Farm contractors spray small, wet or steep fields where a tractor cannot go and a knapsack is slow and exposes the worker. They need a folding six-rotor spraying drone that two people lift off a pickup, unfold, fill and fly. The contractor owns a small fleet, flies it all season and pays for every repair, so parts that get knocked must come off in the field with hand tools. It is a middle-priced machine, built at 200 a year.

It works in spray mist, dust and strong sun, and is rinsed with a hose each evening. It lands on rough ground, sometimes with a full tank.

It must take the contractor's 51.8 V, 22 Ah plug-in packs: 104 × 180 × 296 mm, 7 kg, with a guide groove 36 wide and 6 deep down each narrow side, and contacts facing down under a nose that overhangs one broad side.

The maker has machining, sheet-metal, printing and finishing shops, and regular suppliers of castings, forgings, extrusions, mouldings, rubber, springs and electronics. It has no composites work.

| Need | Target or limit |
|---|---|
| Tank and payload | 20 L, 20 kg |
| Spray rate, all nozzles | at least 4 L/min at no more than 4 bar |
| Swath, 2 m over the crop | at least 4 m |
| Full thrust | at least 2 × full weight |
| Hover with a full tank, one pack | at least 7 min |
| Mass with pack, empty tank | at most 36 kg |
| Folded size | at most 1250 × 900 × 1000 mm |
| Level landing, full tank | 4 g without damage |
| Folding, filling, changing packs | one person, no tools |
| Changing a propeller, motor or arm | hand tools, in the field |
| Evening hose rinse | no water on the electronics |

The designer's answer:

**What the aircraft has to carry**

The budget is 28.5 kg dry. Aluminium arms and plates may take that to about 33 kg, so I size for 33 kg dry and 53 kg full, or 520 N.

- Flight: 216 N from each rotor at full thrust. 6 × 216 = 1296 N, 2.5 times the full weight.
- Landing: 4 × 520 = 2080 N over four legs, with more on the pair nearer the balance point.

**Rotors, arms and folding**

1. **A stretched hexagon.** The propellers are 882 mm across. End motors stand at x = ±825 and side motors at ±512, ±870, so the nearest discs clear by 42 mm. A regular hexagon with that gap needs a 924 mm radius and end arms of 515 mm. Folded down, their motors would almost touch the floor. At 416 mm the folded motor's centre stays about 147 mm up.

2. **Two ways of folding.** End arms fold down by 115°. The side arms are 655 mm from pin to rotor and their axes are 592 mm above the floor, so they cannot hang down. They swing beside the body instead. In one level plane front and rear arms would collide, so the front hinges are rolled 15° and the rear ones 20° the other way. At full fold a motor has swung 635 mm sideways, so the front ones rise about 165 mm (635 × sin 15°) and the rear ones sink about 215 mm (635 × sin 20°). The rear pair folds first.

3. **Arm tubes: 7075, 40 × 1.5 mm.** At the mouth of the hinge cup the lever is 573 mm: 216 × 0.573 = 124 N·m, over a section modulus of 1.68 cm³, gives 74 MPa. Tip deflection is about 6 mm. A 30 mm tube of the same wall would bend about 14 mm and tilt the rotor more.

4. **A screwed sleeve locks each arm.** A latch pin would carry the bending through its clearance and rattle. Here an M50 × 2 union nut draws the arm's cup against a butt face 47 mm outside the hinge pin. Ten turns free it by hand. The pin guides the fold and carries the loose arm.

5. **Friction holds a loose arm.** Twelve nested disc springs of 660 N press two friction washers. About 330 N of their 7920 N goes into closing the ears, which leaves 2 × 7590 N × 7.3 mm × 0.2 = 22 N·m. An end arm's weight makes about 8 N·m. Five discs would hold 8.7 N·m dry, but only 4.3 N·m if wet washers halve the friction, and a falling arm can hurt a hand. Twelve, on a 40 mm pin, still hold 11 N·m then; the friction of wet washers needs testing. The pin's 3.86 mm neck sees about 680 MPa, where class 12.9 yields at 1080 MPa. Tightening the nut takes about 8 N·m beyond its own drag. Some 4 N·m of that twists the neck, adds 360 MPa of shear and brings it to about 920 MPa (√(680² + 3 × 360²)), so the nut needs a torque wrench, in the field too. Folding takes a push of about 35 to 55 N at the motor, and lifting an end arm about 70 N.

**Propulsion**

6. **Direct drive.** A 110 rpm/V motor gives 0.087 N·m/A. Full thrust draws about 86 A, or 7.5 N·m, against a peak rating of 8 N·m and a 120 A controller. That leaves 6% on an estimate, but twice the full weight takes only 173 N a rotor, or about 6 N·m. A gearbox would add wear and mass. Two 6001 bearings carry the shaft, with a wave washer for preload.

7. **Folding blades in PPS-GF40.** A blade of about 105 g pulls 4.6 kN at 4500 rpm. Over its 11 × 8 mm bronze bush that is 52 MPa. Beside its bore the root keeps 144 mm²: 32 MPa on average, about three times that at the edge. Its fatigue life must be worked out before release, and the root thickened if it falls short. Each blade turns on a hardened 8 mm sleeve held above and below.

**Frame, tank and pack**

8. **Two rails with the tank between them.** A central plate would need a hole as large as the tank. Two 20 × 50 mm hollow 6061 rails stand 320 mm apart inside, and the tank's shoulders rest on them. Floors and decks of 2.5 mm aluminium join the rails at each end and hold the arm clamps, blocks in which the stubs are bonded. Dowels through plates, clamps and stubs set the hinge angles.

9. **Balance.** The liquid sits 46 mm ahead of the middle and the pack 127 mm behind: 20 × 46 = 920 against 7 × 127 = 889 kg·mm. With the tank empty, the pack pulls the balance about 27 mm aft.

10. **The pack drops in from above.** Printed ribs enter its grooves, two catches on the pack hold it, and floating contacts take up misalignment. The brief gives neither catches nor contact layout, so both must be asked of the buyer; without catches the aircraft needs a latch. Its nose stands 1 mm clear of the inlet, so the contacts carry no weight.

11. **Splayed legs.** At 15° the skids stand 629 mm apart. The balance lies near the middle, with the front legs 97 mm ahead of it and the rear ones 127 mm behind, so a 4 g landing puts 2080 × 127 / 224 / 2 = 590 N on a front leg. Its mounting sees 590 N × 0.144 m = 85 N·m. Two M6 screws at 9 kN, 9 mm from the rail's bearing edge, hold 162 N·m. The 25 × 1.5 mm leg sees about 127 MPa of bending where it enters its socket; 6061-T6 yields at about 240 MPa. Rough ground stays open: one skid taking the whole load would double that to 254 MPa, and the mounting's moment to 170 N·m, so a stronger leg and mounting have to be worked out.

**Spray and wiring**

12. **Eight nozzles under the four side rotors.** Size 015 tips pass 0.59 L/min each at 3 bar, 4.7 L/min in all. The pump head is rated at 8 L/min. The outer nozzles sit 983 mm from the centreline.

13. **Leads inside, hoses outside.** Each arm's power pair and signal lead run through stub, hinge and tube, with slack for the fold. Hoses hang in clips, where a leak shows. Two power boards serve three motors each, so the motors draw at most 3 × 86 = 258 A from either.

14. **Closed bays under loose canopies.** Sealing a large formed canopy is unreliable. The canopies only shed spray. Thin walls bedded in sealant close the bays, rubber bungs shut the stubs, and floor holes drain them. The avionics, though, stand on the front deck outside the bays. They need a sealed cover of their own, with a watertight breather for the barometer, and the radio's cooling under it has to be worked out.

**How the pieces are made at 200 aircraft a year**

- Rails, arm clamps, pod clamps, hinge halves and sleeves: sawn from extrusions, then machined. One keyhole profile serves both hinge halves.
- Floors, decks, hatches, brackets and walls: laser-cut, bent where needed.
- Motor bases, bell caps and shafts: turned; bases and caps are also milled, shafts hardened and ground.
- Blades, yokes, stem sockets, lenses and tank cap: injection moulded, with draft.
- Tank: rotomoulded HDPE. Canopies: formed ASA, routed.
- Pack guides and antenna posts: printed PA12; the posts' cranked cable channel could not be cored in a plain mould.
- Bought: motor kits, controllers, pack, pump, nozzles, bearings, avionics and fasteners.

**Order of assembly**

1. Join rails, floors and cross member; fit the boards and trunk leads.
2. Lay in the stubs, thread the arm leads, set the bay walls and bolt the decks down.
3. Fit legs and skids.
4. Build the motor pods and arms; hang them on their hinges.
5. Fit avionics, pump, canopies and pack guides.
6. Drop in the tank and screw on its two keepers.
7. Fit nozzles, hoses, propellers and pack.

For service, a blade comes off after the two M5 pivot screws and the hub's top plate. A motor unplugs inside its housing. An arm leaves at its hinge screw once its leads, and a side arm's hose, are unplugged. A leg comes off once its skid's clamps are loosened, the skid is drawn off both its legs and the leg's two M6 screws are out.

**Check against the brief**

The model below still lacks the avionics cover, the sleeve catches, an arm lock that stays closed in flight, legs and mountings for rough ground and the power boards' coating; all five hold up its release.

| Target | Verdict |
|---|---|
| 20 L, 20 kg | About 21 L to the neck; fill to be tested |
| 4 L/min at up to 4 bar | 4.7 L/min at 3 bar by tip rating; the pump's pressure at that flow is to be tested |
| 4 m swath | To be tested; downwash decides it |
| Thrust 2 × weight | 2.5 by calculation, if the pack gives 516 A (6 × 86), which the buyer must confirm; to be tested |
| 7 min hover | To be tested; 80% of 22 Ah at 120 A is 8.8 min |
| 36 kg | To be weighed; about 33 kg expected, only 8% under on an estimate, so the pieces' masses must first be added up |
| Folded size | About 1120 × 770 × 880 mm; to be measured |
| 4 g landing | Leg and mounting worked out; drop test to come |
| No tools for daily work | Sleeves, cap and catches work by hand; but hand-tight sleeves let the joints part in flight, so the lock must change, then be tested |
| Field repair | Propeller, motor and arm come off with hand tools; a bent arm tube is replaced with its bonded hinge half. Blades must go on as weight-matched pairs, and vibration after a change is to be tested |
| Hose rinse | Not met while the avionics stand outside the closed bays; to be tested once they are covered |
| Strong sun | Not shown; exposed plastics other than ASA need UV-stabilised grades, and heat in the bays has to be worked out |
| Middle price | Not costed; due before release |

Weak spots I accept, except where I ask for a change:

- Hand torque of 10 N·m preloads a sleeve by about 1 kN (10 / (0.2 × 0.05)). That keeps the ring-shaped butt face fully closed only up to about 10 N·m (1 kN × 9.7 mm), while full thrust makes 131 N·m there. The faces therefore part on one side in flight, and the sleeve carries the pull. Keeping them closed takes 13.5 kN (131 N·m / 9.7 mm), beyond any hand-turned sleeve, so the lock must change, perhaps to a lever clamp. Stiffness and wear there need testing. If the sleeve has to draw the arm shut, the hinge's friction takes up to 760 N of that 1 kN (22 N·m / 0.029 m), so the arm must be pushed home by hand before the sleeve is tightened. Should a sleeve shake loose, an arm could swing and bring the aircraft down, so each needs a hand-worked catch against turning back. How it takes hold wherever the sleeve comes to rest, and keeps clear of the folding arm, has to be worked out.
- Blade flutter is estimated from 5200 rpm, only 15% above top speed. Unloaded, a rotor on a fresh pack could pass that (14 cells × 4.2 V = 58.8 V; 110 × 58.8 = 6470 rpm) and throw a blade, so every speed controller, spares included, is set to cap its rotor at 4500 rpm before blades go on. A guarded spin test, run faster than the cap, must come before flight.
- The bays are shielded and drained, not dust-tight. With dust and spray mist in the brief this stays open: the bare power boards need a protective coating, not in the model yet.
- On the end arms the blade holder must come off before the sleeve can run back.
- Aluminium arms and plates cost mass that composites would save.

design.py (build123d, millimetres) builds the pieces and their assembly, and ends with product, the parts list, where each made piece names the folder of its shop programs. Its other words: bodies: what moves as one, the first standing still; joins: how the copies of a body hold; joints: a tree, each at 0 in the pose drawn; stops: copies that meet at the end of a range; couples: gears, screws, belts and cables; cables: drawn only; order: each copy with the way it comes from, and how far; show: about six seconds of the product at work; carries: the load of its use; yearly: how many are made in a year; spec: the ratings, loads, sizes and flows of such a product; drives: what moves each axis; tools: tool points with their payload; balances: it walks, flies, swims or balances. Part 1 of 5:

FILE: design.py
"""Folding six-rotor crop sprayer, 20 L. +x is forward; the floor is z = 0."""

import functools
import math

from build123d import *


# ---- Layout
ARM_Z = 592  # arm axes over the floor
END_MOTOR_X = 825
SIDE_MOTOR = (512, 870)
SIDE_HEADING = 68.5
END_REACH, SIDE_REACH = 416, 655  # hinge pin to rotor
FRONT_ROLL, REAR_ROLL = 15, 20  # the front side arms fold upward, the rear ones downward, so that they cross
FOLD = 115
TUBE_D, TUBE_WALL = 40, 1.5
TUBE_LEAD, TUBE_LEAD_ANGLE, TUBE_LEAD_R = 2, 15, 0.3  # lead-in at each end of an arm, to ISO 3601-2 for the lock sleeve's O-ring

# ---- Centre frame; heights are taken from the arm axes
RAIL_Y, RAIL_W, RAIL_H = 170, 20, 50
RAIL_END, RAIL_WEB, RAIL_FLANGE = 198, 3, 5
RAIL_WINDOW_X, RAIL_WINDOW, RAIL_WAY = 177, 30, 24  # way for the trunk leads, and the bore of its grommet
CROSS_X, CROSS_FACE, CROSS_T, CROSS_BASE, CROSS_WALL = -66, -52.5, 3, (15, 356), (30, 280)  # cross member: screws, face toward the tank, sheet, strip, upright
FLOOR_SCREWS_X, DECK_SCREWS_X = (162, 190), (176, 190)
DOWEL, FLOOR_DOWEL_X, DECK_DOWEL_X = (5, 10), 176, 162  # the dowels carry the shear between plates, rails and arm clamps
SKIRT_SCREW_X, SKIRT_SCREW_Z = 158, -15
PLATE_T, PLATE_INSET, PLATE_CORNER = 2.5, 4.5, 6
FRONT_EDGE, REAR_EDGE, REAR_CHEEK, REAR_CHEEK_Y = 152, 181, 155, 92  # where the plates leave room for tank and battery
BAY_X = 217  # middle of each bay's hatch and board
HATCH_WINDOW, HATCH, HATCH_T, HATCH_SCREWS = (58, 160, 6), (66, 186, 5), 2, (52, 174)
HATCH_SEAL_T, HATCH_SEAL_SET, HOOD_SEAL, WINDOW_COVER = 1, 0.8, (4.5, 352, 3.5), (36, 0.2)
WALL_T, WALL_R, WALL_AT, WALL_HOLE = 0.5, 1, -91, 40.6  # the walls that close the bays: sheet, bends, place along an arm from its hinge pin, hole round its stub
WALL_START, WALL_ENDS, WALL_JOG = 196, (36, -67), [(301, 104), (290, 93), (290, 66)]  # on the rail; to each side of the side arm; round the canopy's bracket
DECK_WAYS, FLOOR_WAY, WAY_D = [(170, -100), (170, 100), (285, -120), (285, 120)], (285, -120), 20
DRAINS, DRAIN_D = [(168, -125), (168, 125)], 6  # in each bay's floor, at the bulkhead and well away from the board; they vent it too
CLAMPS_X, CLAMP_T, CLAMP_BOLTS = (-145, -97), 10, 50  # its bolts, along the arm from the hinge pin
CLAMP_DOWELS_X = (-136, -122)  # the rear side arms take the second
CLAMP_WALL, CLAMP_POST, CLAMP_WEB, CLAMP_RIB = 2.5, 8, 2, 9
CLINCH_D = {3: 4.2, 4: 5.4}  # holes for M3 and M4 clinch nuts
STUB_L, STUB_WALL = 137, 2
POWER_LEAD_D, SIGNAL_LEAD_D, LEAD_PITCH = 5, 2.5, 5.2  # an arm's three leads
BUNG_T, BUNG_PRESS, BUNG_GRIP = 4, 0.8, 0.5  # over the stub's bore, and under each lead
ARCH_R, GROMMET_T = 30, 5

# ---- Canopies; x runs outward from the middle of the aircraft, z from the arm axes. They shed the spray; the bays under them are closed by walls of their own
CANOPY_WALL, CANOPY_R, CANOPY_DRAFT, CANOPY_RIM = 2, 7, 3, -30
CANOPY_SIDE, WING_TOP, WING_GAP = 183.7, 32, 178
FLARE_AT, FLARE_HEADING = 166, 115
ARCH_WALL = -72  # along a side arm from its hinge pin
NOSE_Y = 45
FRONT = dict(nose=337, cheek=15, wing=124, back=152)
REAR = dict(nose=330, cheek=11, wing=153, back=166)
FRONT_BACK_LEAN = 17
FRONT_ROOF = [((170, 0, 82), 8, 0), ((254, 0, 70), 17, 0), ((170, 70, 82), 8.5, 11)]  # a point, fall forward, fall outward
REAR_ROOF = [((240, 0, 49), 0, 0), ((290, 0, 49), 6, 0), ((240, 80, 49), 0, 2.5)]
BATTERY_NOTCH = [(237, 62), (196, 98), (CANOPY_WALL + 164.5, WING_GAP)]  # depth and half width of each step
DOME_X, DOME_Y, PEDESTAL_TOP, PEDESTAL_R, PEDESTAL_TAPER, PEDESTAL_BLEND = 214, 108, 95, 25.5, 14, 5
DOME_H, DOME_R, DOME_TAPER, DOME_WALL = 38, 21.5, 6, 2
DOME_WAY = 8
SPACER_L, SEAL_WASHER_T = 2.6, 0.85  # squeezed
BOND = 0.1  # glue line under the domes
BRACKET_Y, BRACKET, BRACKET_T, BRACKET_HOLES = 85, (26, 16, 24), 2, (18, 16)  # foot, width, height; holes from the corner

# ---- Arm hinge; x runs along the arm from the pin, and -z from the arm's axis to the pin
PIN_DROP, PIN_D = 29, 6
BLANK_D, LUG_W, LUG_R, WAY_BORE = 51, 30, 12, 24  # the extrusion that socket and tongue are cut from
SOCKET_BACK, SOCKET_D, SOCKET_FLOOR, SOCKET_BORE = -65, 47, -16, 38
SOCKET_BOLTS, SOCKET_BOLT_HOLE, SOCKET_SEAT, SOCKET_SEAT_D = (-55, -24), 5.3, 22.5, 11
SEAT_PLAY = 0.15  # of a drawn tube in its socket
CRUSH_D, CRUSH_L, CRUSH_PRESS = 8, 39.3, 0.04  # the bolts clamp through these
SOCKET_GROOVES, GROOVE_W, GROOVE_DEEP = (-61, -47, -32), 1.5, 0.5
LUG_BACK, LUG_HEEL = -18, 6
NOSE_D, NOSE_START, BUTT, LOCK_PITCH, LOCK_TURNS = 50, 28, 47, 2, 10  # M50 x 2, on which the sleeve starts at NOSE_START; BUTT: where the two halves meet
LOCK_ALLOWANCE = 0.15  # the nose's thread is cut so much under size and the sleeve's over, so that they run as 6g in 6H once hard-anodised
NOSE_RELIEF = (21, 25)
TONGUE_W, SLOT_W, SLOT_BACK, SLOT_TOP, SLOT_R = 16.9, 19, -15, -8.5, 3.2  # the coated tongue and its washers slip into the slot by hand
EYE_R, TONGUE_TOP, TONGUE_R, BUSH_D, BUSH_L, BUSH_PRESS = 11.5, -9.5, 4.5, 10, 6, 0.04
NUT_WASHER = (5.3, 15, 2)  # DIN 7349, which covers the hinge pin's undercut
# The nut squeezes the ears onto a friction washer at each side of the tongue, through twelve nested disc springs: 7.9 kN and about 22 N m, or 11 at half the friction, where an end arm's weight gives 8
PIN_L, FRICTION_WASHER, SEAT_WASHER = 40, (6.2, 23, 1), (6.4, 14, 2)
DISCS, DISC, DISC_CONE = 12, (6.2, 12.5, 0.7), 0.075  # DIN 2093 A; its cone is 0.3 high when free
WAY_BUSH = (21, 27, 1)  # bore, flange and its thickness; it keeps the leads off the edges of the tongue's bore
CUP_D, CUP_START, CUP_FLOOR, CUP_END, CROSS_PIN_X, CROSS_PIN_D, CROSS_PIN_L = 45.5, 27, 51, 82, 58, 4, 6  # a short pin from each side, clear of the leads
LAND_D, LAND_END, SLEEVE_PLAY = 47.5, 63, 0.3  # the cup's thick end passes through the sleeve's thread
SLEEVE_D, SLEEVE_END = 55, 88
SLEEVE_LIP, SLEEVE_RELIEF = 40.6, (46, 50, 50.4)  # bore of the lip that bears on the cup; ends and bore of the thread's relief
DRAG_CORD, DRAG_GROOVE = 2, (43.3, 2.7)  # O-ring 40 x 2, which seals the sleeve and keeps it from shaking loose
FLUTES, FLUTE_R, FLUTE_DEEP = 12, 6.5, 0.7
RING_T, RING_BORE, RING_SCREWS, RING_PCD, RING_THREAD = 2, 40.4, 3, 50.6, 5

# ---- Motor pod; x runs outward from the rotor's axis, z from the arm's axis
TUBE_END = 14
POD_BACK, POD_FRONT, POD_D, POD_W = -47, 51, 47, 58
POD_FLANGE = (19, 22)
POD_SLIT, LIP_Y, LIP_END, FOOT_Y, FOOT_Z, FOOT_BACK = 2, 7, 27, 16, (-40, -36), -37
POD_SCREWS_X, POD_SCREWS_Z = (-41, -12, 17), -29.5
POD_SLOTS_X, POD_SLOT, POD_INDEX_X = (-26, 24), (6.5, 20), (-10, 8)
INDEX_SCREW, INDEX_HOLE = (3, 5), 3.1  # two set screws reach into the tube, and set the motor upright; the rear side arms take the outer pair
POD_WAY_X, POD_WAY = 24, (20, 20, 5)
LAMP_SCREW_X, LAMP_SEAT, LAMP_SPOT, LAMP_HOLE = 43, 23, 6, 3.3  # the screws' tips key the lens
COVER_T = 1.5
CASE_BACK, CASE_FRONT, CASE_TOP, CASE_CHAMFER, CASE_R = -85, 48, 47, 7, 2
CASE_WALL, CASE_ROOF, CASE_POCKET_R, CASE_BOSS_R = 2.5, 3, 5.5, 4
CASE_SCREWS_Y, COVER_SCREWS_X, CASE_THREAD = 25, -68, 7
ESC, ESC_END = (55, 40, 19), -23  # under the roof, with its sockets at the end that looks outward
ROOF_SCREWS, ROOF_SINK, ESC_THREAD = [(-62, 14), (-62, -14)], 6.8, 7  # they hold the speed controller, on heat-conducting paste
PHASE_X, PHASE_PITCH, PHASE_HOLE, WIRE_SLEEVE = 41, 7.5, 6, (3.8, 8)  # a phase plug passes its hole
PHASE_PLUG, SUPPLY_PLUG, SIGNAL_PLUG, PLUG_SEAT = (5, 5.8, 18), (6, 9, 18), (3, 5, 8), 8  # pin, body and its length; depth in the socket
PHASE_Z, SUPPLY_AT, SIGNAL_AT = 38, (11.5, 30.5), (3.2, 28.5)  # the sockets
MOTOR_PCD, MOTOR_THREAD, PILOT_D, PILOT_H = 50, 10, 34, 1.5
BASE_D, BASE_TOP, STATOR_Z, STATOR_H, STATOR_D, STATOR_BORE, STATOR_SLOTS = 96, 51, 56, 16, 96, 68, 36  # 9616 stator
BASE_POCKETS = (25.2, 13, 40, 50)  # radius, width, angle, floor
BEARING, BEARING_PRESS, BEARING_SPLIT = (12, 28, 8), 0.018, 17.1  # 6001-2RS C3; the outer rings stay tight in the aluminium to 75 C, and are set with retaining compound for 150 C
JOURNAL_PLAY = 0.01  # g5: the shaft slides into both inner rings by hand
BEARINGS_Z, WAVE_WASHER = (47, 67.2), (12.2, 17, 0.2)  # the washer on the upper inner ring preloads the pair; it is 1.6 high when free
BEARING_SPACER = (12.1, 16, 12)  # between the inner rings; it is 0.2 short, so that the preload passes through the balls
BELL_D, BAND_Z, BAND_BORE, MAGNETS = 104, (52, 76), 101, 42
BELL_TOP, BELL_CEILING, BELL_SPIGOT, BELL_HOLLOW, BELL_BOSS = 84, 81.5, 73, (34, 97), (16.5, 77.5)
VENTS, VENT_W = 20, 8.4
SHAFT_HEAD, SHAFT_END, SHAFT_PRESS, CLIP_GROOVE = (17, 3), 44.5, 0.03, (11.5, 1.1)
PIVOT_Y, HUB_W, HUB_TOP, HUB_SCREWS = 36, 32, 99, (18, 18)
PILLAR_Y, PILLAR = 17.2, (24, 5.5, 2)
ROOT_R, ROOT_T, WASHER_T, WASHER_D, TOP_T, TOP_W = 15, 9, 1, 28, 4, 26
PIVOT_D, PIVOT_L, PIVOT_BORE, PIVOT_PLAY = 8, 20, 5.1, 0.02  # a hardened sleeve, which the screw clamps onto the hub
PIVOT_WASHER, ROOT_BUSH, ROOT_BORE = (5.3, 10, 1), (8.04, 11, 8), 11.1
ROOT_CORE = (9.2, 12, 4.4)  # radii of the grooves, and the web between them
CUSHION, CUSHION_GROOVE, ROOT_PLAY = (12, 2.5), (11.5, 18.5, 1.7), 0.3  # an O-ring under each blade loads its friction washers
TOE_IN = 2.2  # the stowed blades lean toward each other
BLADE_STEP = 27
BLADE = [  # leading edge, trailing edge, pitch angle, thickness, edge thickness, camber; thick enough not to flutter under 5200 rpm
    (12, -12, 0, 5.6, 4.4, 0), (14, -14, 4, 5.6, 5, 0.2), (21.5, -27, 13, 5.6, 2.2, 1.2), (27, -38.5, 17, 5.6, 1, 2.1),
    (29, -42, 17, 5.5, 0.9, 2.4), (28.5, -40.5, 15, 5.2, 0.9, 2.4), (27.5, -37.5, 13, 4.9, 0.9, 2.3), (26, -34.5, 11.5, 4.6, 0.9, 2.1),
    (24.5, -31.5, 10.5, 4.3, 0.9, 2), (23, -28.5, 9.5, 4, 0.9, 1.8), (21, -25.5, 8.5, 3.6, 0.9, 1.6), (19.5, -22.5, 8, 3.2, 0.9, 1.5),
    (17.5, -20, 7.5, 2.8, 0.9, 1.3), (15.5, -17.5, 7, 2.4, 0.9, 1.1), (13, -15, 6.5, 2, 0.9, 0.9), (8, -12, 6, 1.6, 0.9, 0.6)]
LENS_D, LENS_DOME_D, LENS_H, LENS_SKIRT, LENS_SPIGOT, LENS_WALL, LENS_FLUTES = 47, 37, 18, 11, 15, 2.8, 12
LENS_TAB = (39, 22, 9)  # reach, width, height
LAMP_BOARD_D, BOARD_T, LAMP_PADS = 33.4, 1.6, (-8, 4.2)  # place and pitch of its two wire pads
HOLDER_X, HOLDER_T, HOLDER_W, HOLDER_TOP, HOLDER_BOTTOM = -312, 20, 134, 126, -66
HOLDER_SLOT_Z, HOLDER_SLOT, HOLDER_MOUTH = 102.5, (108, 25, 5), 30
CLIPS_X, CLIP_T, CLIP_GRIP, CLIP_DROP, CLIP_EYE = (-175, -470), 3, 38.8, 34, (8.4, 13)

# ---- Nozzles
STEM_X, STEM_D, STEM_WALL, STEM_SEAT_D, STEM_SOCKET_D, STEM_SOCKET_L = 7, 18, 1, 18.1, 23, 46
STEM_FLANGE, STEM_SCREWS = (36, 32, 4), (27, 23)
YOKE_Z, YOKE_SPAN, YOKE_W, YOKE_H, YOKE_FALL, YOKE_SOCKET, YOKE_SEAT = -160, 115, 17, 14, 17, 35, 3
YOKE_BOSS_D, YOKE_WALL, NOZZLE_THREAD = 20, 2.5, 12
YOKE_BLEND = 1.3  # half a wall, in the inside corners
NOZZLE_BODY, NOZZLE_CAP, VALVE_DROP, NOZZLE_NUT = 44, 24, 26, (21, 4)
TEE_OUT, TEE_Z, TEE_ARM = 24, -134, 21

# ---- Landing gear
LEGS_X, LEG_SPLAY, LEG_D, LEG_WALL = (-127, 97), 15, 25, 1.5
LEG_PLATE, LEG_PLATE_SCREWS, LEG_HEAD_SCREWS, LEG_SINK = (54, 30, 8), 41, 15, 11.4
NUT_BAR = (54, 11, 8)  # in the rail; two M6 screws at 9 kN hold 160 N m of splay, twice that of a hard landing
LEG_NOTCH, LEG_NOTCH_X = (8, 4), 14  # in the inner edge, for the battery guide's keys
LEG_SOCKET_D, LEG_SOCKET_L, LEG_SOCKET_HEAD, LEG_PIN_AT, LEG_PIN_D, LEG_THREAD = 29, 46, 18, 33, 4, 9.5
SKID_D, SKID_WALL, SKID_L, PLUG_HEAD = 20, 1.5, 530, 3
PAD_D, PAD_BORE, PAD_L = 40, 19, 104
TEE_W, TEE_R, TEE_SHELF, TEE_TOP, TEE_D, TEE_SLIT, TEE_SCREW_Z = 30, 13.5, 18, 40, 29.5, 1.5, 13.5
EAR_X, EAR_Z, EAR_W, EAR_END, EAR_BOTTOM = 19, 35.5, 11, 23.5, 31

# ---- Tank; z runs from the rails' top
TANK_X, TANK_WALL, TANK_BLEND = 46, 3.2, 1.2
SHOULDER, SHOULDER_CREASE, TANK_TOP, SHOULDER_R, SEAT_R = (101, 177), 96, 160, 16, 6
TANK_SLOPES = (29, 58)  # of the side and end faces over the crease
BELLY, BELLY_DEEP, BELLY_R, BELLY_DRAFT, FUNNEL = (97, 146), -222, 24, 0.7, (13, 11)
WAIST, WAIST_DEEP = (84, 159), -24  # locates the tank between the rails
RIB, RIB_Z = (104.5, 40), (-222, -68)
SUMP_D, SUMP_DEEP = 66, -272
BOSS_FLANGE, BOSS_SPIGOT, OUTLET_THREAD, BOSS_PITCH = (42, 4), (32, 6), 27, 2  # spin-welded into the sump, so that the outlet screws in from outside
NECK_AT, NECK_TILT, NECK_D = (0, -100, 167), 20, 104
NECK_PITCH, NECK_TURNS, NECK_THREAD, NECK_START, THREAD_FLANK = 5, 2, (2, 1.2), -15.5, 20  # trapezoidal 108 x 5: depth and crest
HANDLE_Y, HANDLE_Z, HANDLE_D, HANDLE_BEND = (8, 132), 193, 27, 24
SENSOR_Y, SENSOR_Z, SENSOR_D = -62, -200, 16
GASKET, GASKET_SET = (27, 36, 2), 1.6  # under the sump
CAP_D, CAP_BODY_D, CAP_H, CAP_WALL, CAP_RIBS = 120, 113, 23, 3, 24
CAP_PLAY, CAP_GROOVE, CAP_RELIEF, SEAL_T, SEAL_SET = 0.4, 1.5, 6, 2, 1.7
CAP_CHAMFER = 45  # both ends of the cap's thread are chamfered to its root, so that it runs out without a feather edge
VENT_AT, VENT_HOLE = (-14, -16), 10
KEEPER, KEEPER_REACH, KEEPER_X, KEEPER_SCREWS = (36.5, 60, 3), 30, 160, 44  # its tip from its screws; the front one's screws
POCKET_Z, POCKET_PLAY, POCKET_R, POCKET_LIP = (-56.5, -42), 0.8, 2, 4  # a keeper reaches into each end of the tank

# ---- Battery: 14 cells, 22 Ah plug-in pack
BATTERY, BATTERY_TOP, BATTERY_GROOVE = (104, 180, 296), 671, (36, 6)
BATTERY_NOSE, BATTERY_NOSE_Z = (49, 84), (637, 661)
INLET, INLET_X, INLET_SCREWS, INLET_WAY = (38, 66), -208, 80, (22, 56, 6)
NOSE_GAP, GROOVE_FLARE, CATCH = 1, (3, 6), (16, 0.9, 12)  # the nose stands clear of the inlet; lead-in of the grooves; width, barb and length of a catch
LEDGE_W, LEDGE_T, LEDGE_SCREWS, LEDGE_END = 50, 3, 32, -72
GUIDE_Z, GUIDE_RIB, GUIDE_WALL, GUIDE_PLAY, HORN = (-97, 16), 7, 3, 0.3, (6, 2.5, 12)  # from the rails' top; the lead-in along, across and its height
GUIDE_SCREWS, GUIDE_KEY, INSERT = (22, -60), 6, (5, 8)
POST_BASE, POST, POST_KNEE, POST_TOP, POST_WAY = (50, 60, 5), (15, 13), (46, 52), 100, 5
POST_SLEEVE = (5.3, 8)  # the screws clamp the ledge through these, not through the plastic

# ---- Pump and electrics
VOLTS = 51.8
PUMP_X, PUMP_Y, PUMP_Z, PUMP_D = 170, -70, 512, 54
PUMP_FEET, PUMP_SCREWS = (214, (72, 76, 3)), (54, 62)
METER_AT, METER_TILT = (326, -78, 378), 14
MANIFOLD_AT, MANIFOLD, MANIFOLD_SCREWS = (192, 66), (36, 40, 20), 50
BOARD, BOARD_SCREWS, STANDOFF_D, STANDOFF_L = (60, 96, 3), (51, 36), 4.2, 8
OUTLETS = [(13.5, 1), (13.5, -1), (-13.5, -1)]  # XT90: across the board, and at which end
OUTLET_PADS, OUTLET_PITCH, OUTLET_BODY, PLUG_L = 32, 10.9, (21, 20.6, 10.4), 19
TERMINALS, TERMINAL, TERMINAL_SPIGOT = [(16, 0), (-16, 0)], (14, 11), (8, 2.4)  # plus and minus, M6
LUG_PALM, LUG_BARREL, LUG_REACH, TERMINAL_WASHER = (6.4, 12, 2), (5.5, 7.5, 11), 24, (6.4, 12, 1.6)  # 16 mm2 ring terminal
AUX_OUTLETS, AUX_PITCH = [(0, -9), (0, 9)], 5  # XT30 for pump and power unit
TERMINAL_HOLE, OUTLET_HOLE, AUX_HOLE = 8.2, 3.8, 1.8  # plated
MODULES = {  # place, size
    "Flight controller": ((217, 0), (46, 72, 16)), "Position receiver": ((217, 66), (40, 30, 12)), "CAN hub": ((222, -68), (40, 26, 11)),
    "Power unit": ((282, 66), (36, 52, 14)), "Radio": ((280, -68), (44, 58, 16))}

# ---- Sizes that follow
HALF_RAIL = RAIL_H / 2
RAIL_TOP, RAIL_BOTTOM = ARM_Z + HALF_RAIL, ARM_Z - HALF_RAIL
DECK_TOP, FLOOR_BOTTOM = RAIL_TOP + PLATE_T, RAIL_BOTTOM - PLATE_T
HATCH_TOP = DECK_TOP + HATCH_SEAL_SET + HATCH_T
CASE_BOTTOM, CASE_CEILING = POD_FLANGE[1] + COVER_T, CASE_TOP - CASE_ROOF
BLADE_Z = HUB_TOP + ROOT_PLAY + WASHER_T + ROOT_T / 2
TOP_Z = BLADE_Z + ROOT_T / 2 + WASHER_T
CLAMP_START, CLAMP_L = CLAMPS_X[0] - CLAMP_T / 2, CLAMPS_X[1] - CLAMPS_X[0] + CLAMP_T
STUB_MOUTH = SOCKET_FLOOR - STUB_L
PIVOT_SEAT = TOP_Z + TOP_T - PIVOT_L
YOKE_LOW, YOKE_BOSS_TOP = -YOKE_H - YOKE_FALL - 2, 2 - YOKE_FALL
LEG_TOP = RAIL_BOTTOM - LEG_PLATE[2]
LEG_REACH = (LEG_TOP - PAD_D / 2) / math.cos(math.radians(LEG_SPLAY))
LEG_L = LEG_REACH - LEG_SOCKET_HEAD - TEE_SHELF
STEM_L = FOOT_Z[0] - YOKE_Z - YOKE_SEAT
BATTERY_X = LEGS_X[0]
DOMES = [(DOME_X, DOME_Y), (DOME_X, -DOME_Y)]
BOARD_Z = FLOOR_BOTTOM + STANDOFF_L
PITCH = {2: 0.4, 3: 0.5, 4: 0.7, 5: 0.8, 6: 1, 12: 1.75}
CLEAR = {2: 2.4, 3: 3.4, 4: 4.5, 5: 5.5, 6: 6.6}
UP = (Align.CENTER, Align.CENTER, Align.MIN)
DOWN = (Align.CENTER, Align.CENTER, Align.MAX)
SIDES = (1, -1)

sin = lambda degrees: math.sin(math.radians(degrees))
cos = lambda degrees: math.cos(math.radians(degrees))
tan = lambda degrees: math.tan(math.radians(degrees))

# The arms, counted from the nose toward +y: motor, heading, reach, roll of the hinge, side of its screw heads.
ARMS = [
    ((END_MOTOR_X, 0), 0, END_REACH, 0, -1),
    (SIDE_MOTOR, SIDE_HEADING, SIDE_REACH, 90 + FRONT_ROLL, 1),
    ((-SIDE_MOTOR[0], SIDE_MOTOR[1]), 180 - SIDE_HEADING, SIDE_REACH, REAR_ROLL - 90, -1),
    ((-END_MOTOR_X, 0), 180, END_REACH, 0, 1),
    ((-SIDE_MOTOR[0], -SIDE_MOTOR[1]), 180 + SIDE_HEADING, SIDE_REACH, 90 - REAR_ROLL, 1),
    ((SIDE_MOTOR[0], -SIDE_MOTOR[1]), -SIDE_HEADING, SIDE_REACH, -90 - FRONT_ROLL, -1)]
END_ARMS, SIDE_ARMS, FRONT_ARMS, LOW_ARMS = (0, 3), (1, 2, 4, 5), (0, 1, 5), (2, 4)
PODS = [Pos(*motor, ARM_Z) * Rot(0, 0, heading) for motor, heading, *_ in ARMS]
ROOTS = [pod * Pos(-arm[2], 0, 0) for pod, arm in zip(PODS, ARMS)]
HINGES = [root * Rot(arm[3], 0, 0) for root, arm in zip(ROOTS, ARMS)]


# ---------------------------------------------------------------- helpers
def grid(dx, dy, at=(0, 0)):
    return [(at[0] + i * dx / 2, at[1] + j * dy / 2) for i in SIDES for j in SIDES]


def ring(d, count, start=0):
    return [(d / 2 * cos(start + 360 * k / count), d / 2 * sin(start + 360 * k / count)) for k in range(count)]


def spot(place, *point):
    return tuple(round(v, 3) for v in (place * Pos(*point)).position)


def way(place, *direction):
    return tuple(round(v, 5) for v in (place * Pos(*direction)).position - place.position)


def outline(points, plane=Plane.XY):
    """A closed outline; a third number rounds that corner."""
    area = sum(a[0] * b[1] - a[1] * b[0] for a, b in zip(points, [*points[1:], points[0]]))
    with BuildSketch(plane) as sketch:
        Polygon(*[p[:2] for p in (points if area > 0 else points[::-1])], align=None)
        for x, y, radius in (p for p in points if len(p) > 2 and p[2]):
            fillet(sketch.vertices().sort_by_distance((x, y, 0))[0], radius)
    return sketch.sketch


def holes(points, d, top, depth, plane=Plane.XY):
    """Holes from the height top, down the plane's normal."""
    with Locations(*[plane.location * Pos(*p, top) for p in points]):
        Cylinder(d / 2, depth, align=DOWN, mode=Mode.SUBTRACT)


def tapped(points, size, top, depth, plane=Plane.XY):
    """Blind threads, with the tap drill three pitches deeper."""
    core, floor = (size - PITCH[size]) / 2, depth + 3 * PITCH[size]
    cutter = Solid.revolve(outline([(0, 0), (size / 2, 0), (size / 2, -depth), (core, -depth), (core, -floor), (0, -floor - core * tan(20))], Plane.XZ).face(), 360, Axis.Z)
    with Locations(*[plane.location * Pos(*p, top) for p in points]):
        add(cutter, mode=Mode.SUBTRACT)


def facet(point, heading, lean):
    """A face through point that looks toward heading, tipped upward by lean."""
    return Plane(point, z_dir=(cos(heading) * cos(lean), sin(heading) * cos(lean), sin(lean)))


def both_sides(planes):
    flip = lambda v: (v.X, -v.Y, v.Z)
    return [*planes, *(Plane(flip(p.origin), z_dir=flip(p.z_dir)) for p in planes if abs(p.z_dir.Y) > 1e-6)]


def rounded_body(planes, radius, skin=0):
    """What lies behind all the planes, with every edge rounded, less a skin."""
    with BuildPart() as body:
        Box(900, 900, 900)
        for plane in planes:
            split(bisect_by=plane.offset(-radius), keep=Keep.BOTTOM)
        offset(amount=radius - skin, kind=Kind.ARC)
    return body.part


def creases(body):
    """The edges at which faces meet at an angle."""
    sides = {}
    for face in body.faces():
        for edge in face.edges():
            sides.setdefault(edge, []).append(face)
    return [edge for edge, faces in sides.items() if len(faces) == 2 and edge.length > 0.01 and faces[0].normal_at(edge @ 0.5).get_angle(faces[1].normal_at(edge @ 0.5)) > 5]


def tube(d, wall, length):
    with BuildPart() as stock:
        with BuildSketch():
            Circle(d / 2)
            Circle(d / 2 - wall, mode=Mode.SUBTRACT)
        extrude(amount=length)
    return stock.part


def cross_holes(places, d):
    """Holes right through a 40 mm tube, each given by its place along z and its angle from x."""
    with Locations(*[Pos(0, 0, z) * Rot(0, 0, angle) for z, angle in places]):
        Cylinder(d / 2, 2 * TUBE_D, rotation=(0, 90, 0), mode=Mode.SUBTRACT)


FROM_Y = Plane((0, 0, 0), x_dir=(1, 0, 0), z_dir=(0, 1, 0))  # its second axis is -z
FROM_BELOW = Plane((0, 0, 0), x_dir=(1, 0, 0), z_dir=(0, 0, -1))  # its second axis is -y


# ---------------------------------------------------------------- centre frame
def rail_holes():
    """Tapped holes along the rail: in the top flange, and in the bottom one."""
    top = [s * x for x in DECK_SCREWS_X for s in SIDES] + [BATTERY_X + s * LEDGE_SCREWS / 2 for s in SIDES]
    bottom = [s * x for x in FLOOR_SCREWS_X for s in SIDES] + [CROSS_X]
    return top, bottom


LEG_BOLTS_X = [x + s * LEG_PLATE_SCREWS / 2 for x in LEGS_X for s in SIDES]


def rail_section():
    with BuildSketch(Plane.YZ) as section:
        RectangleRounded(RAIL_W, RAIL_H, 1)
        RectangleRounded(RAIL_W - 2 * RAIL_WEB, RAIL_H - 2 * RAIL_FLANGE, 1.5, mode=Mode.SUBTRACT)
    return section.sketch


def rail_windows():
    with BuildSketch(Plane.XZ) as windows:
        with GridLocations(2 * RAIL_WINDOW_X, 0, 2, 1):
            Circle(RAIL_WINDOW / 2)
    return windows.sketch


@functools.cache
def make_side_rail():
    top, bottom = rail_holes()
    with BuildPart() as rail:
        extrude(rail_section(), RAIL_END, both=True)
        extrude(rail_windows(), RAIL_W, both=True, mode=Mode.SUBTRACT)
        holes([(x, 0) for x in top], 5, HALF_RAIL, RAIL_FLANGE)
        holes([(x, 0) for x in bottom], 5, HALF_RAIL, RAIL_FLANGE, FROM_BELOW)
        holes([(x, 0) for x in LEG_BOLTS_X], CLEAR[6], HALF_RAIL, RAIL_FLANGE, FROM_BELOW)
        for x, plane in ((DECK_DOWEL_X, Plane.XY), (FLOOR_DOWEL_X, FROM_BELOW)):
            holes([(s * x, 0) for s in SIDES], DOWEL[0], HALF_RAIL, RAIL_FLANGE, plane)
        holes([(BATTERY_X, 0)], POST_WAY, HALF_RAIL, RAIL_FLANGE)
        holes([(s * SKIRT_SCREW_X, SKIRT_SCREW_Z) for s in SIDES], 3, RAIL_W / 2, RAIL_W, Plane.XZ)
    return rail.part


CROSS_HOLES = [(CROSS_X, s * RAIL_Y) for s in SIDES]


def make_cross_member():
    """It ties the rails, and carries the tank's rear keeper. Its underside is z = 0."""
    (width, length), (high, span), t = CROSS_BASE, CROSS_WALL, CROSS_T
    with BuildPart() as member:
        with BuildSketch():
            with Locations((CROSS_X, 0)):
                Rectangle(width, length)
        extrude(amount=t)
        extrude(outline([(CROSS_X, 0), (CROSS_FACE, 0, 2 * t), (CROSS_FACE, high), (CROSS_FACE - t, high), (CROSS_FACE - t, t, t), (CROSS_X, t)], Plane.XZ), span / 2, both=True)
        holes(CROSS_HOLES, CLEAR[5], t, t)
        holes(keeper_screws(CROSS_X), CLINCH_D[4], t, t)
    return member.part


def bay_walls(bay):
    """A canopy's upright faces on the +y side, from the rail to the nose: a point at the height of the arms, and a heading."""
    return [((0, CANOPY_SIDE), 90), ((FLARE_AT, CANOPY_SIDE), FLARE_HEADING), (spot(ROOTS[1], ARCH_WALL, 0, 0)[:2], SIDE_HEADING),
            ((bay["nose"], NOSE_Y), bay["cheek"]), ((bay["nose"], 0), 0)]


def bay_outline(bay):
    lines = [(cos(a), sin(a), x * cos(a) + y * sin(a) - PLATE_INSET) for (x, y), a in bay_walls(bay)]
    lines[0] = (0, 1, RAIL_Y + RAIL_W / 2 - 1)
    corners = [((p * d - q * b) / (a * d - b * c), (a * q - c * p) / (a * d - b * c), PLATE_CORNER) for (a, b, p), (c, d, q) in zip(lines, lines[1:])]
    if bay is FRONT:
        half = [(FRONT_EDGE, lines[0][2], 2), *corners]
    else:
        half = [(REAR_EDGE, REAR_CHEEK_Y, 2), (REAR_CHEEK, REAR_CHEEK_Y, 3), (REAR_CHEEK, lines[0][2], 2), *corners]
    return outline([*half, *((x, -y, r) for x, y, r in half[::-1])])


CLAMP_HOLES = [(x, s * CLAMP_BOLTS / 2) for x in CLAMPS_X for s in SIDES]


def clamp_bolts():
    """The twelve clamp bolts of a bay."""
    return [spot(ROOTS[k], x, y, 0)[:2] for k in FRONT_ARMS for x, y in CLAMP_HOLES]


def plate_dowels(bay, rail_x):
    """One in each rail, and one in each of the bay's arm clamps."""
    return [(rail_x, s * RAIL_Y) for s in SIDES] + [spot(ROOTS[k], CLAMP_DOWELS_X[bay is REAR and k in SIDE_ARMS], 0, 0)[:2] for k in FRONT_ARMS]


def bracket_places(bay):
    """On the floor, at the inside of the canopy's two cheeks; x looks out of the wall."""
    x = bay["nose"] - (BRACKET_Y - NOSE_Y) * tan(bay["cheek"])
    inside = HALF_RAIL * tan(CANOPY_DRAFT) - CANOPY_WALL / cos(CANOPY_DRAFT)
    return [Pos(x, s * BRACKET_Y, -HALF_RAIL) * Rot(0, 0, s * bay["cheek"]) * Pos(inside, 0, 0) for s in SIDES]


def pump_screws():
    return grid(*PUMP_SCREWS, (PUMP_FEET[0], PUMP_Y))


def manifold_screws():
    return [(MANIFOLD_AT[0] + s * MANIFOLD_SCREWS / 2, MANIFOLD_AT[1]) for s in SIDES]


def keeper_screws(x):
    return [(x, s * KEEPER_SCREWS / 2) for s in SIDES]


def bracket_screws(bay):
    return [spot(place, -BRACKET_HOLES[0], 0, 0)[:2] for place in bracket_places(bay)]


def clinch_places():
    return pump_screws() + manifold_screws() + keeper_screws(KEEPER_X)


def bay_floor(bay):
    with BuildPart() as plate:
        extrude(bay_outline(bay), PLATE_T)
        holes([(x, s * RAIL_Y) for x in FLOOR_SCREWS_X for s in SIDES], CLEAR[5], PLATE_T, PLATE_T)
        holes(clamp_bolts(), CLEAR[4], PLATE_T, PLATE_T)
        holes(plate_dowels(bay, FLOOR_DOWEL_X), DOWEL[0], PLATE_T, PLATE_T)
        holes(grid(*BOARD_SCREWS, (BAY_X, 0)), STANDOFF_D, PLATE_T, PLATE_T)
        holes(bracket_screws(bay), CLINCH_D[4], PLATE_T, PLATE_T)
        holes(DRAINS, DRAIN_D, PLATE_T, PLATE_T)
        if bay is FRONT:
            holes([FLOOR_WAY], WAY_D, PLATE_T, PLATE_T)
            holes(clinch_places(), CLINCH_D[4], PLATE_T, PLATE_T)
    return plate.part


def bay_deck(bay):
    with BuildPart() as plate:
        extrude(bay_outline(bay), PLATE_T)
        with BuildSketch():
            with Locations((BAY_X, 0)):
                RectangleRounded(*HATCH_WINDOW)
        extrude(amount=PLATE_T, mode=Mode.SUBTRACT)
        holes([(x, s * RAIL_Y) for x in DECK_SCREWS_X for s in SIDES], CLEAR[5], PLATE_T, PLATE_T)
        holes(clamp_bolts(), CLEAR[4], PLATE_T, PLATE_T)
        holes(plate_dowels(bay, DECK_DOWEL_X), DOWEL[0], PLATE_T, PLATE_T)
        holes(grid(*HATCH_SCREWS, (BAY_X, 0)), CLINCH_D[3], PLATE_T, PLATE_T)
        if bay is FRONT:
            holes(DECK_WAYS, WAY_D, PLATE_T, PLATE_T)
    return plate.part


def make_front_floor():
    return bay_floor(FRONT)


def make_rear_floor():
    return bay_floor(REAR)


def make_front_deck():
    return bay_deck(FRONT)


def make_rear_deck():
    return bay_deck(REAR)


def make_controller_plate():
    with BuildPart() as plate:
        with BuildSketch():
            RectangleRounded(*HATCH)
        extrude(amount=HATCH_T)
        holes(grid(*HATCH_SCREWS), CLEAR[3], HATCH_T, HATCH_T)
    return plate.part


def make_hatch_seal():
    with BuildPart() as seal:
        with BuildSketch():
            RectangleRounded(*HATCH)
            RectangleRounded(*HATCH_WINDOW, mode=Mode.SUBTRACT)
        extrude(amount=HATCH_SEAL_T)
        holes(grid(*HATCH_SCREWS), CLEAR[3], HATCH_SEAL_T, HATCH_SEAL_T)
    return seal.part


def inlet_screws():
    return [(INLET_X + BAY_X, s * INLET_SCREWS / 2) for s in SIDES]


def make_inlet_plate():
    with BuildPart() as plate:
        add(make_controller_plate())
        with BuildSketch():
            with Locations((INLET_X + BAY_X, 0)):
                RectangleRounded(*INLET_WAY)
        extrude(amount=HATCH_T, mode=Mode.SUBTRACT)
        holes(inlet_screws(), CLINCH_D[4], HATCH_T, HATCH_T)
    return plate.part


WALL_IN, WALL_H = WALL_T / 2 + BOND, RAIL_H - 2 * BOND  # of a wall's middle from the face or edge that it meets; its height
WALL_HOLES = [Pos(0, 0, -ARM_Z) * root * Pos(WALL_AT, 0, 0) for root in ROOTS[:2]]


def wall(corners):
    """A strip that stands between floor and deck, bedded in sealant all round."""
    with BuildPart() as strip:
        with BuildSketch():
            with BuildLine():
                FilletPolyline(*corners, radius=WALL_R + WALL_T / 2) if len(corners) > 2 else Line(*corners)
            trace(line_width=WALL_T)
        extrude(amount=WALL_H / 2, both=True)
    return strip.part


def front_bulkhead_line():
    return [(FRONT_EDGE + WALL_IN, s * (RAIL_Y - RAIL_W / 2 - BOND)) for s in SIDES]


def rear_bulkhead_line():
    half = [(REAR_CHEEK + WALL_IN, RAIL_Y - RAIL_W / 2 - BOND), (REAR_CHEEK + WALL_IN, REAR_CHEEK_Y + WALL_IN), (REAR_EDGE + WALL_IN, REAR_CHEEK_Y + WALL_IN)]
    return [*half, *((x, -y) for x, y in half[::-1])]


def bay_wall_line():
    """Half of a bay's outer wall, from the rail's end round the side arm to the end arm; turned over, it is the other half."""
    end, (x, y) = WALL_HOLES[0].position.X, WALL_JOG[-1]
    return [(WALL_START, RAIL_Y + RAIL_W / 2 + WALL_IN), *(spot(WALL_HOLES[1], 0, across, 0)[:2] for across in WALL_ENDS), *WALL_JOG, (end, y - (end - x)), (end, BOND)]


def make_front_bulkhead():
    return wall(front_bulkhead_line())


def make_rear_bulkhead():
    return wall(rear_bulkhead_line())


def make_bay_wall():
    with BuildPart() as side:
        add(wall(bay_wall_line()))
        for place in WALL_HOLES:
            holes([(0, 0)], WALL_HOLE, WALL_T, 2 * WALL_T, Plane(place * Plane.YZ.location))
    return side.part


CLAMP_CORE = TUBE_D - 1.5  # as extruded


def clamp_section():
    with BuildSketch() as section:
        Circle(TUBE_D / 2 + CLAMP_WALL)
        with GridLocations(CLAMP_BOLTS, 0, 2, 1):
            RectangleRounded(CLAMP_POST, RAIL_H, 1)
        RectangleRounded(CLAMP_RIB, RAIL_H, 1)
        fillet([v for v in section.vertices() if abs(math.hypot(v.X, v.Y) - TUBE_D / 2 - CLAMP_WALL) < 0.01 and abs(v.Y) > 1], 1.5)
        Circle(CLAMP_CORE / 2, mode=Mode.SUBTRACT)
    return section.sketch


def clamp_bore():
    """From the mouth, as radius and place."""
    r = (TUBE_D + SEAT_PLAY) / 2
    return [(r + 0.5, CLAMP_L), (r, CLAMP_L - 0.5), (r, 0)]


@functools.cache
def make_arm_clamp():
    """A block that stands between floor and deck, with the stub bonded in its bore. A dowel through each plate, rib and the stub's wall sets the hinge's roll and carries the shear."""
    with BuildPart() as clamp:
        extrude(clamp_section(), CLAMP_L)
        revolve(outline([(0, CLAMP_L), *clamp_bore(), (0, 0)], Plane.XZ), Axis.Z, mode=Mode.SUBTRACT)
        with Locations((0, 0, CLAMP_T)):
            with GridLocations(CLAMP_BOLTS + CLAMP_POST, 0, 2, 1):
                Box(2 * (CLAMP_POST - CLAMP_WEB), RAIL_H, CLAMP_L - 2 * CLAMP_T, align=UP, mode=Mode.SUBTRACT)
        holes(grid(CLAMP_BOLTS, CLAMP_L - CLAMP_T, (0, CLAMP_L / 2)), CLEAR[4], HALF_RAIL, RAIL_H, Plane.XZ)
        holes([(0, x - CLAMP_START) for x in CLAMP_DOWELS_X], DOWEL[0], HALF_RAIL, RAIL_H, Plane.XZ)
    return clamp.part


def stub_index():
    """A pair of dowel holes for each roll of the hinges, so that one stub serves all arms."""
    return sorted({(SOCKET_FLOOR - CLAMP_DOWELS_X[k in LOW_ARMS], arm[3] % 180) for k, arm in enumerate(ARMS)})


@functools.cache
def make_stub_tube():
    """Its outer end is z = 0, and it runs inward along z."""
    with BuildPart() as stub:
        add(tube(TUBE_D, STUB_WALL, STUB_L))
        holes([(0, SOCKET_FLOOR - x) for x in SOCKET_BOLTS], CRUSH_D, TUBE_D / 2, TUBE_D, Plane.XZ)
        cross_holes(stub_index(), DOWEL[0])
    return stub.part


def make_stub_bung():
    """It shuts the stub's inner mouth against the water that the hinge lets in, and grips the arm's three leads."""
    with BuildPart() as bung:
        with BuildSketch():
            Circle((TUBE_D + BUNG_PRESS) / 2 - STUB_WALL)
        extrude(amount=BUNG_T)
        holes([(s * LEAD_PITCH, 0) for s in SIDES], POWER_LEAD_D - BUNG_GRIP, BUNG_T, BUNG_T)
        holes([(0, 0)], SIGNAL_LEAD_D - BUNG_GRIP, BUNG_T, BUNG_T)
    return bung.part


def crush_profile():
    r, lead = (CRUSH_D + CRUSH_PRESS) / 2, 0.3
    return [(r, 0), (r, CRUSH_L - lead), (r - lead, CRUSH_L)]


@functools.cache
def make_crush_tube():
    with BuildPart() as spacer:
        revolve(outline([(SOCKET_BOLT_HOLE / 2, 0), *crush_profile(), (SOCKET_BOLT_HOLE / 2, CRUSH_L)], Plane.XZ), Axis.Z)
    return spacer.part


def arch(radius, drop):
    with BuildSketch() as sketch:
        Circle(radius)
        Rectangle(2 * radius, drop, align=(Align.CENTER, Align.MAX))
    return sketch.sketch


@functools.cache
def make_arm_grommet():
    with BuildPart() as grommet:
        extrude(arch(ARCH_R + 0.3, -CANOPY_RIM), GROMMET_T)
        holes([(0, 0)], TUBE_D - 1, GROMMET_T, GROMMET_T)
    return grommet.part


@functools.cache
def make_canopy_bracket():
    """Its corner is the origin; the leg leans with the canopy's wall."""
    foot, width, high = BRACKET
    lean, t = tan(CANOPY_DRAFT), BRACKET_T / cos(CANOPY_DRAFT)
    top = (-high * sin(CANOPY_DRAFT), high * cos(CANOPY_DRAFT))
    with BuildPart() as bracket:
        extrude(outline([(-foot, 0), (0, 0, 2 * BRACKET_T), top, (top[0] - BRACKET_T * cos(CANOPY_DRAFT), top[1] - BRACKET_T * sin(CANOPY_DRAFT)),
                         (-t - BRACKET_T * lean, BRACKET_T, BRACKET_T), (-foot, BRACKET_T)], Plane.XZ), width / 2, both=True)
        holes([(-BRACKET_HOLES[0], 0)], CLEAR[4], BRACKET_T, BRACKET_T)
        holes([(0, 0)], CLINCH_D[3], 1, BRACKET_T + 2, Plane(BRACKET_SCREW))
    return bracket.part


BRACKET_SCREW = Rot(0, -CANOPY_DRAFT, 0) * Pos(0, 0, BRACKET_HOLES[1]) * Rot(0, 90, 0)


# ---------------------------------------------------------------- canopies
def skirt_screw(side):
    """On the outside of a canopy's skirt, with z outward."""
    return Pos(SKIRT_SCREW_X, side * (CANOPY_SIDE - (SKIRT_SCREW_Z - 2.85) * tan(CANOPY_DRAFT)), SKIRT_SCREW_Z) * Rot(-90 * side, 0, 0)


@functools.cache
def canopy_body(front, skin):
    """The formed shape before it is trimmed: the hood, and a low step that gives the two wings along the rails."""
    bay, roof = (FRONT, FRONT_ROOF) if front else (REAR, REAR_ROOF)
    side, *walls = [facet((*point, 0), heading, CANOPY_DRAFT) for point, heading in bay_walls(bay)]
    tops = [Plane(point, z_dir=(tan(forward), tan(outward), 1)) for point, forward, outward in roof]
    back = facet((bay["back"], 0, WING_TOP), 180, FRONT_BACK_LEAN if front else 2 * CANOPY_DRAFT)
    bottom = facet((0, 0, CANOPY_RIM - 30), 0, -90)
    ends = [facet((bay["wing"] - 12, 0, 0), 180, 5), facet((FLARE_AT + 25, 0, 0), 0, 5)]
    with BuildPart() as body:
        add(rounded_body(both_sides([*walls, *tops, back, bottom]), CANOPY_R, skin))
        add(rounded_body(both_sides([side, *ends, facet((0, 0, WING_TOP), 0, 90), bottom.offset(-5)]), 4, skin))
        if front:
            r, top, low = PEDESTAL_R - skin * tan(45 - PEDESTAL_TAPER / 2), PEDESTAL_TOP - skin, PEDESTAL_TOP - 44
            cone = outline([(0, low), (r + (top - low) * tan(PEDESTAL_TAPER), low), (r, top, 4 - skin), (0, top)], Plane.XZ)
            with Locations(*DOMES):
                add(Solid.revolve(cone.face(), 360, Axis.Z))
            fillet([edge for edge in creases(body.part) if edge.center().Z > WING_TOP + 10], PEDESTAL_BLEND + skin)
    return body.part


def canopy_opening(front):
    """What is routed out of the top, toward the tank or round the battery."""
    steps = [(FRONT["back"] - 0.5, WING_GAP)] if front else BATTERY_NOTCH
    half = [corner for (x, y), after in zip(steps, [*steps[1:], (100,)]) for corner in ((x, y, 6.5), (after[0], y, 3))]
    return outline([*half, *((x, -y, r) for x, y, r in half[::-1])])


def arch_places(bay):
    """The middle of each arch, in the canopy's outer face; x looks out of the wall."""
    down = Pos(0, 0, -ARM_Z)
    return [Pos(bay["nose"], 0, 0), down * ROOTS[1] * Pos(ARCH_WALL, 0, 0), down * ROOTS[5] * Pos(ARCH_WALL, 0, 0)]

def canopy(front):
    bay = FRONT if front else REAR
    with BuildPart() as hood:
        add(canopy_body(front, 0))
        add(canopy_body(front, CANOPY_WALL), mode=Mode.SUBTRACT)
        split(bisect_by=Plane.XY.offset(CANOPY_RIM))
        split(bisect_by=Plane.YZ.offset(bay["wing"]))
        extrude(canopy_opening(front), PEDESTAL_TOP, mode=Mode.SUBTRACT)
        for place in arch_places(bay):
            extrude(place * Plane.YZ.location * arch(ARCH_R, 2 * ARCH_R), 6, both=True, mode=Mode.SUBTRACT)
        for place in [*map(skirt_screw, SIDES), *(p * BRACKET_SCREW * Pos(0, 0, CANOPY_WALL) for p in bracket_places(bay))]:
            holes([(0, 0)], CLEAR[3], 1, CANOPY_WALL + 2, Plane(place))
        if front:
            holes(DOMES, DOME_WAY, PEDESTAL_TOP, CANOPY_WALL)
    return hood.part


def make_front_canopy():
    return canopy(True)


def make_rear_canopy():
    return canopy(False)


@functools.cache
def make_antenna_dome():
    top, inner = DOME_R - DOME_H * tan(DOME_TAPER), DOME_R - DOME_WALL
    with BuildPart() as dome:
        revolve(outline([(inner, 0), (DOME_R, 0), (top, DOME_H, 3.5), (0, DOME_H), (0, DOME_H - DOME_WALL),
                         (inner - (DOME_H - DOME_WALL) * tan(DOME_TAPER), DOME_H - DOME_WALL, 1.5)], Plane.XZ), Axis.Z)
    return dome.part


# ---------------------------------------------------------------- arm hinge
def hinge_section():
    """The keyhole extrusion of both hinge halves."""
    with BuildSketch(Plane.YZ) as section:
        Circle(BLANK_D / 2)
        Rectangle(LUG_W, PIN_DROP + LUG_R, align=(Align.CENTER, Align.MAX))
        fillet([v for v in section.vertices() if -PIN_DROP < v.Y < -1], 2)
        Circle(WAY_BORE / 2, mode=Mode.SUBTRACT)
    return section.sketch


def nose_profile():
    """From the butt face back to the lug, as place and radius."""
    r, root = NOSE_D / 2, SOCKET_D / 2
    return [(BUTT, r - 1.25), (BUTT - 1.25, r), (NOSE_RELIEF[1], r), (NOSE_RELIEF[1], root), (NOSE_RELIEF[0], root), (NOSE_RELIEF[0], r), (LUG_R, r)]


def lug_profile():
    """What is left of the rib, seen along the pin."""
    low = -PIN_DROP - LUG_R
    return outline([(SOCKET_BACK, BLANK_D), (SOCKET_BACK, -BLANK_D / 2 - 0.5), (LUG_BACK, -BLANK_D / 2 - 0.5), (LUG_BACK, low, LUG_HEEL), (LUG_R, low, LUG_R),
                    (LUG_R, -BLANK_D / 2 - 0.5), (BUTT, -BLANK_D / 2 - 0.5), (BUTT, BLANK_D)], Plane.XZ)


def hinge_slot():
    return outline([(SLOT_BACK, -SLOT_W / 2, SLOT_R), (BUTT + 20, -SLOT_W / 2), (BUTT + 20, SLOT_W / 2), (SLOT_BACK, SLOT_W / 2, SLOT_R)], Plane.XY.offset(SLOT_TOP))


@functools.cache
def make_hinge_socket():
    r, far, grooves = SOCKET_D / 2, PIN_DROP + 2 * LUG_R, []
    for x in SOCKET_GROOVES:
        grooves += [(x, r), (x, r - GROOVE_DEEP), (x + GROOVE_W, r - GROOVE_DEEP), (x + GROOVE_W, r)]
    with BuildPart() as socket:
        extrude(hinge_section(), -SOCKET_BACK, both=True)
        revolve(outline([(SOCKET_BACK, TUBE_D / 2 + 0.5), (SOCKET_BACK, r - 0.5), (SOCKET_BACK + 0.5, r), *grooves, (LUG_BACK, r), (LUG_BACK, far), (LUG_R, far),
                         *nose_profile()[::-1], (BUTT, SOCKET_BORE / 2), (SOCKET_FLOOR, SOCKET_BORE / 2), (SOCKET_FLOOR, (TUBE_D + SEAT_PLAY) / 2),
                         (SOCKET_BACK + 0.5, (TUBE_D + SEAT_PLAY) / 2)]), Axis.X, mode=Mode.INTERSECT)
        extrude(lug_profile(), BLANK_D, both=True, mode=Mode.INTERSECT)
        extrude(hinge_slot(), -far, mode=Mode.SUBTRACT)
        holes([(0, -PIN_DROP)], PIN_D, LUG_W, 2 * LUG_W, Plane.XZ)
        holes([(x, 0) for x in SOCKET_BOLTS], SOCKET_BOLT_HOLE, r, 2 * r, Plane.XZ)
        for plane in (Plane.XZ, FROM_Y):
            holes([(x, 0) for x in SOCKET_BOLTS], SOCKET_SEAT_D, r + 1, r + 1 - SOCKET_SEAT, plane)
    return socket.part


def tongue_profile():
    """The tongue and cup seen along the pin. Folded right back, the tongue's chin lies on the end of the socket's slot."""
    side = (SLOT_W - TONGUE_W) / 2
    edge = -SLOT_BACK - SLOT_R + math.sqrt(SLOT_R**2 - (SLOT_R - side) ** 2)
    drop = LUG_R - LUG_HEEL + math.sqrt(LUG_HEEL**2 - max(edge + LUG_BACK + LUG_HEEL, 0) ** 2) if edge > -LUG_BACK - LUG_HEEL else LUG_R
    chin = (drop * sin(FOLD) - edge * cos(FOLD), -PIN_DROP - edge * sin(FOLD) - drop * cos(FOLD))
    with BuildSketch(Plane.XZ) as profile:
        add(outline([(0, -PIN_DROP - EYE_R), (4, -PIN_DROP - EYE_R), (chin[0] - 2, chin[1]), (chin[0] + 2, chin[1]), (CUP_START, -BLANK_D / 2 - 0.5), (CUP_END, -BLANK_D / 2 - 0.5), (CUP_END, BLANK_D / 2),
                     (BUTT, BLANK_D / 2), (BUTT, TONGUE_TOP, TONGUE_R), (14, TONGUE_TOP, 10), (-EYE_R * sin(20), -PIN_DROP + EYE_R * cos(20))]))
        with Locations((0, -PIN_DROP)):
            Circle(EYE_R)
    return profile.sketch


@functools.cache
def make_hinge_tongue():
    r, far = CUP_D / 2, PIN_DROP + 2 * LUG_R
    with BuildPart() as tongue:
        extrude(hinge_section(), CUP_END, both=True)
        revolve(outline([(-EYE_R - 1, 0), (-EYE_R - 1, far), (CUP_START, far), (CUP_START, LAND_D / 2), (LAND_END - 1, LAND_D / 2),
                         (LAND_END, r), (CUP_END - 0.3, r), (CUP_END, r - 0.3), (CUP_END, TUBE_D / 2 + 0.5),
                         (CUP_END - 0.5, (TUBE_D + SEAT_PLAY) / 2), (CUP_FLOOR, (TUBE_D + SEAT_PLAY) / 2), (CUP_FLOOR, 0)]), Axis.X, mode=Mode.INTERSECT)
        extrude(tongue_profile(), BLANK_D, both=True, mode=Mode.INTERSECT)
        with Locations(*[(BUTT, s * (TONGUE_W + BLANK_D) / 2) for s in SIDES]):
            Box(2 * BUTT, BLANK_D, 2 * far, align=(Align.MAX, Align.CENTER, Align.CENTER), mode=Mode.SUBTRACT)
        holes([(0, -PIN_DROP)], BUSH_D, LUG_W, 2 * LUG_W, Plane.XZ)
        holes([(CROSS_PIN_X, 0)], CROSS_PIN_D, r + 1, 2 * r + 2, Plane.XZ)
    return tongue.part


def sleeve_section():
    """The fluted extrusion."""
    with BuildSketch() as section:
        Circle(SLEEVE_D / 2)
        with PolarLocations(SLEEVE_D / 2 + FLUTE_R - FLUTE_DEEP, FLUTES, 180 / FLUTES):
            Circle(FLUTE_R, mode=Mode.SUBTRACT)
        Circle(TUBE_D / 2, mode=Mode.SUBTRACT)
    return section.sketch


def sleeve_bore():
    """From the thread's relief to the lip's far side, as radius and place."""
    land, cup = (LAND_D + SLEEVE_PLAY) / 2, (CUP_D + SLEEVE_PLAY) / 2
    return [(land, SLEEVE_RELIEF[1]), (land, LAND_END), (cup, LAND_END + 1), (cup, CUP_END), (SLEEVE_LIP / 2, CUP_END), (SLEEVE_LIP / 2, SLEEVE_END - DRAG_GROOVE[1])]


@functools.cache
def make_lock_sleeve():
    """A union nut: it screws onto the socket's nose, and its lip draws the cup against the butt face. Its axis is z, measured from the hinge pin."""
    r, (start, end, relief), (groove, deep) = SLEEVE_D / 2, SLEEVE_RELIEF, DRAG_GROOVE
    with BuildPart() as sleeve:
        extrude(sleeve_section(), SLEEVE_END)
        revolve(outline([(NOSE_D / 2, start), (relief / 2, start), (relief / 2, end), *sleeve_bore(), (groove / 2, SLEEVE_END - deep), (groove / 2, SLEEVE_END), (r + 1, SLEEVE_END),
                         (r + 1, NOSE_START + 1.5), (r - 0.5, NOSE_START), (NOSE_D / 2, NOSE_START)], Plane.XZ), Axis.Z, mode=Mode.INTERSECT)
        tapped(ring(RING_PCD, RING_SCREWS), 2, SLEEVE_END, RING_THREAD)
    return sleeve.part


@functools.cache
def make_sleeve_ring():
    with BuildPart() as guide:
        add(tube(SLEEVE_D, (SLEEVE_D - RING_BORE) / 2, RING_T))
        holes(ring(RING_PCD, RING_SCREWS), 2.2, RING_T, RING_T)
    return guide.part


def arm_length(reach):
    return reach - CUP_FLOOR + TUBE_END


def arm_index(reach):
    """A pair of holes for the pod's set screws, for each roll of the hinges that take this arm."""
    return sorted({(reach - CUP_FLOOR + POD_INDEX_X[k in LOW_ARMS], (90 - arm[3]) % 180) for k, arm in enumerate(ARMS) if arm[2] == reach})


def arm_lead_in(end, sign):
    """From the bore over the end that looks along sign, as radius and place. It leads into the sleeve's greased O-ring, the tongue and the pod."""
    r = TUBE_D / 2
    return [(r - TUBE_WALL, end), (r - TUBE_LEAD * tan(TUBE_LEAD_ANGLE), end, TUBE_LEAD_R), (r, end - sign * TUBE_LEAD, TUBE_LEAD_R)]


@functools.cache
def arm_tube(reach):
    with BuildPart() as arm:
        revolve(outline(arm_lead_in(0, -1) + arm_lead_in(arm_length(reach), 1)[::-1], Plane.XZ), Axis.Z)
        holes([(0, CROSS_PIN_X - CUP_FLOOR)], CROSS_PIN_D, TUBE_D / 2, TUBE_D, Plane.XZ)
        cross_holes(arm_index(reach), INDEX_HOLE)
    return arm.part


def make_long_arm():
    return arm_tube(SIDE_REACH)


def make_short_arm():
    return arm_tube(END_REACH)
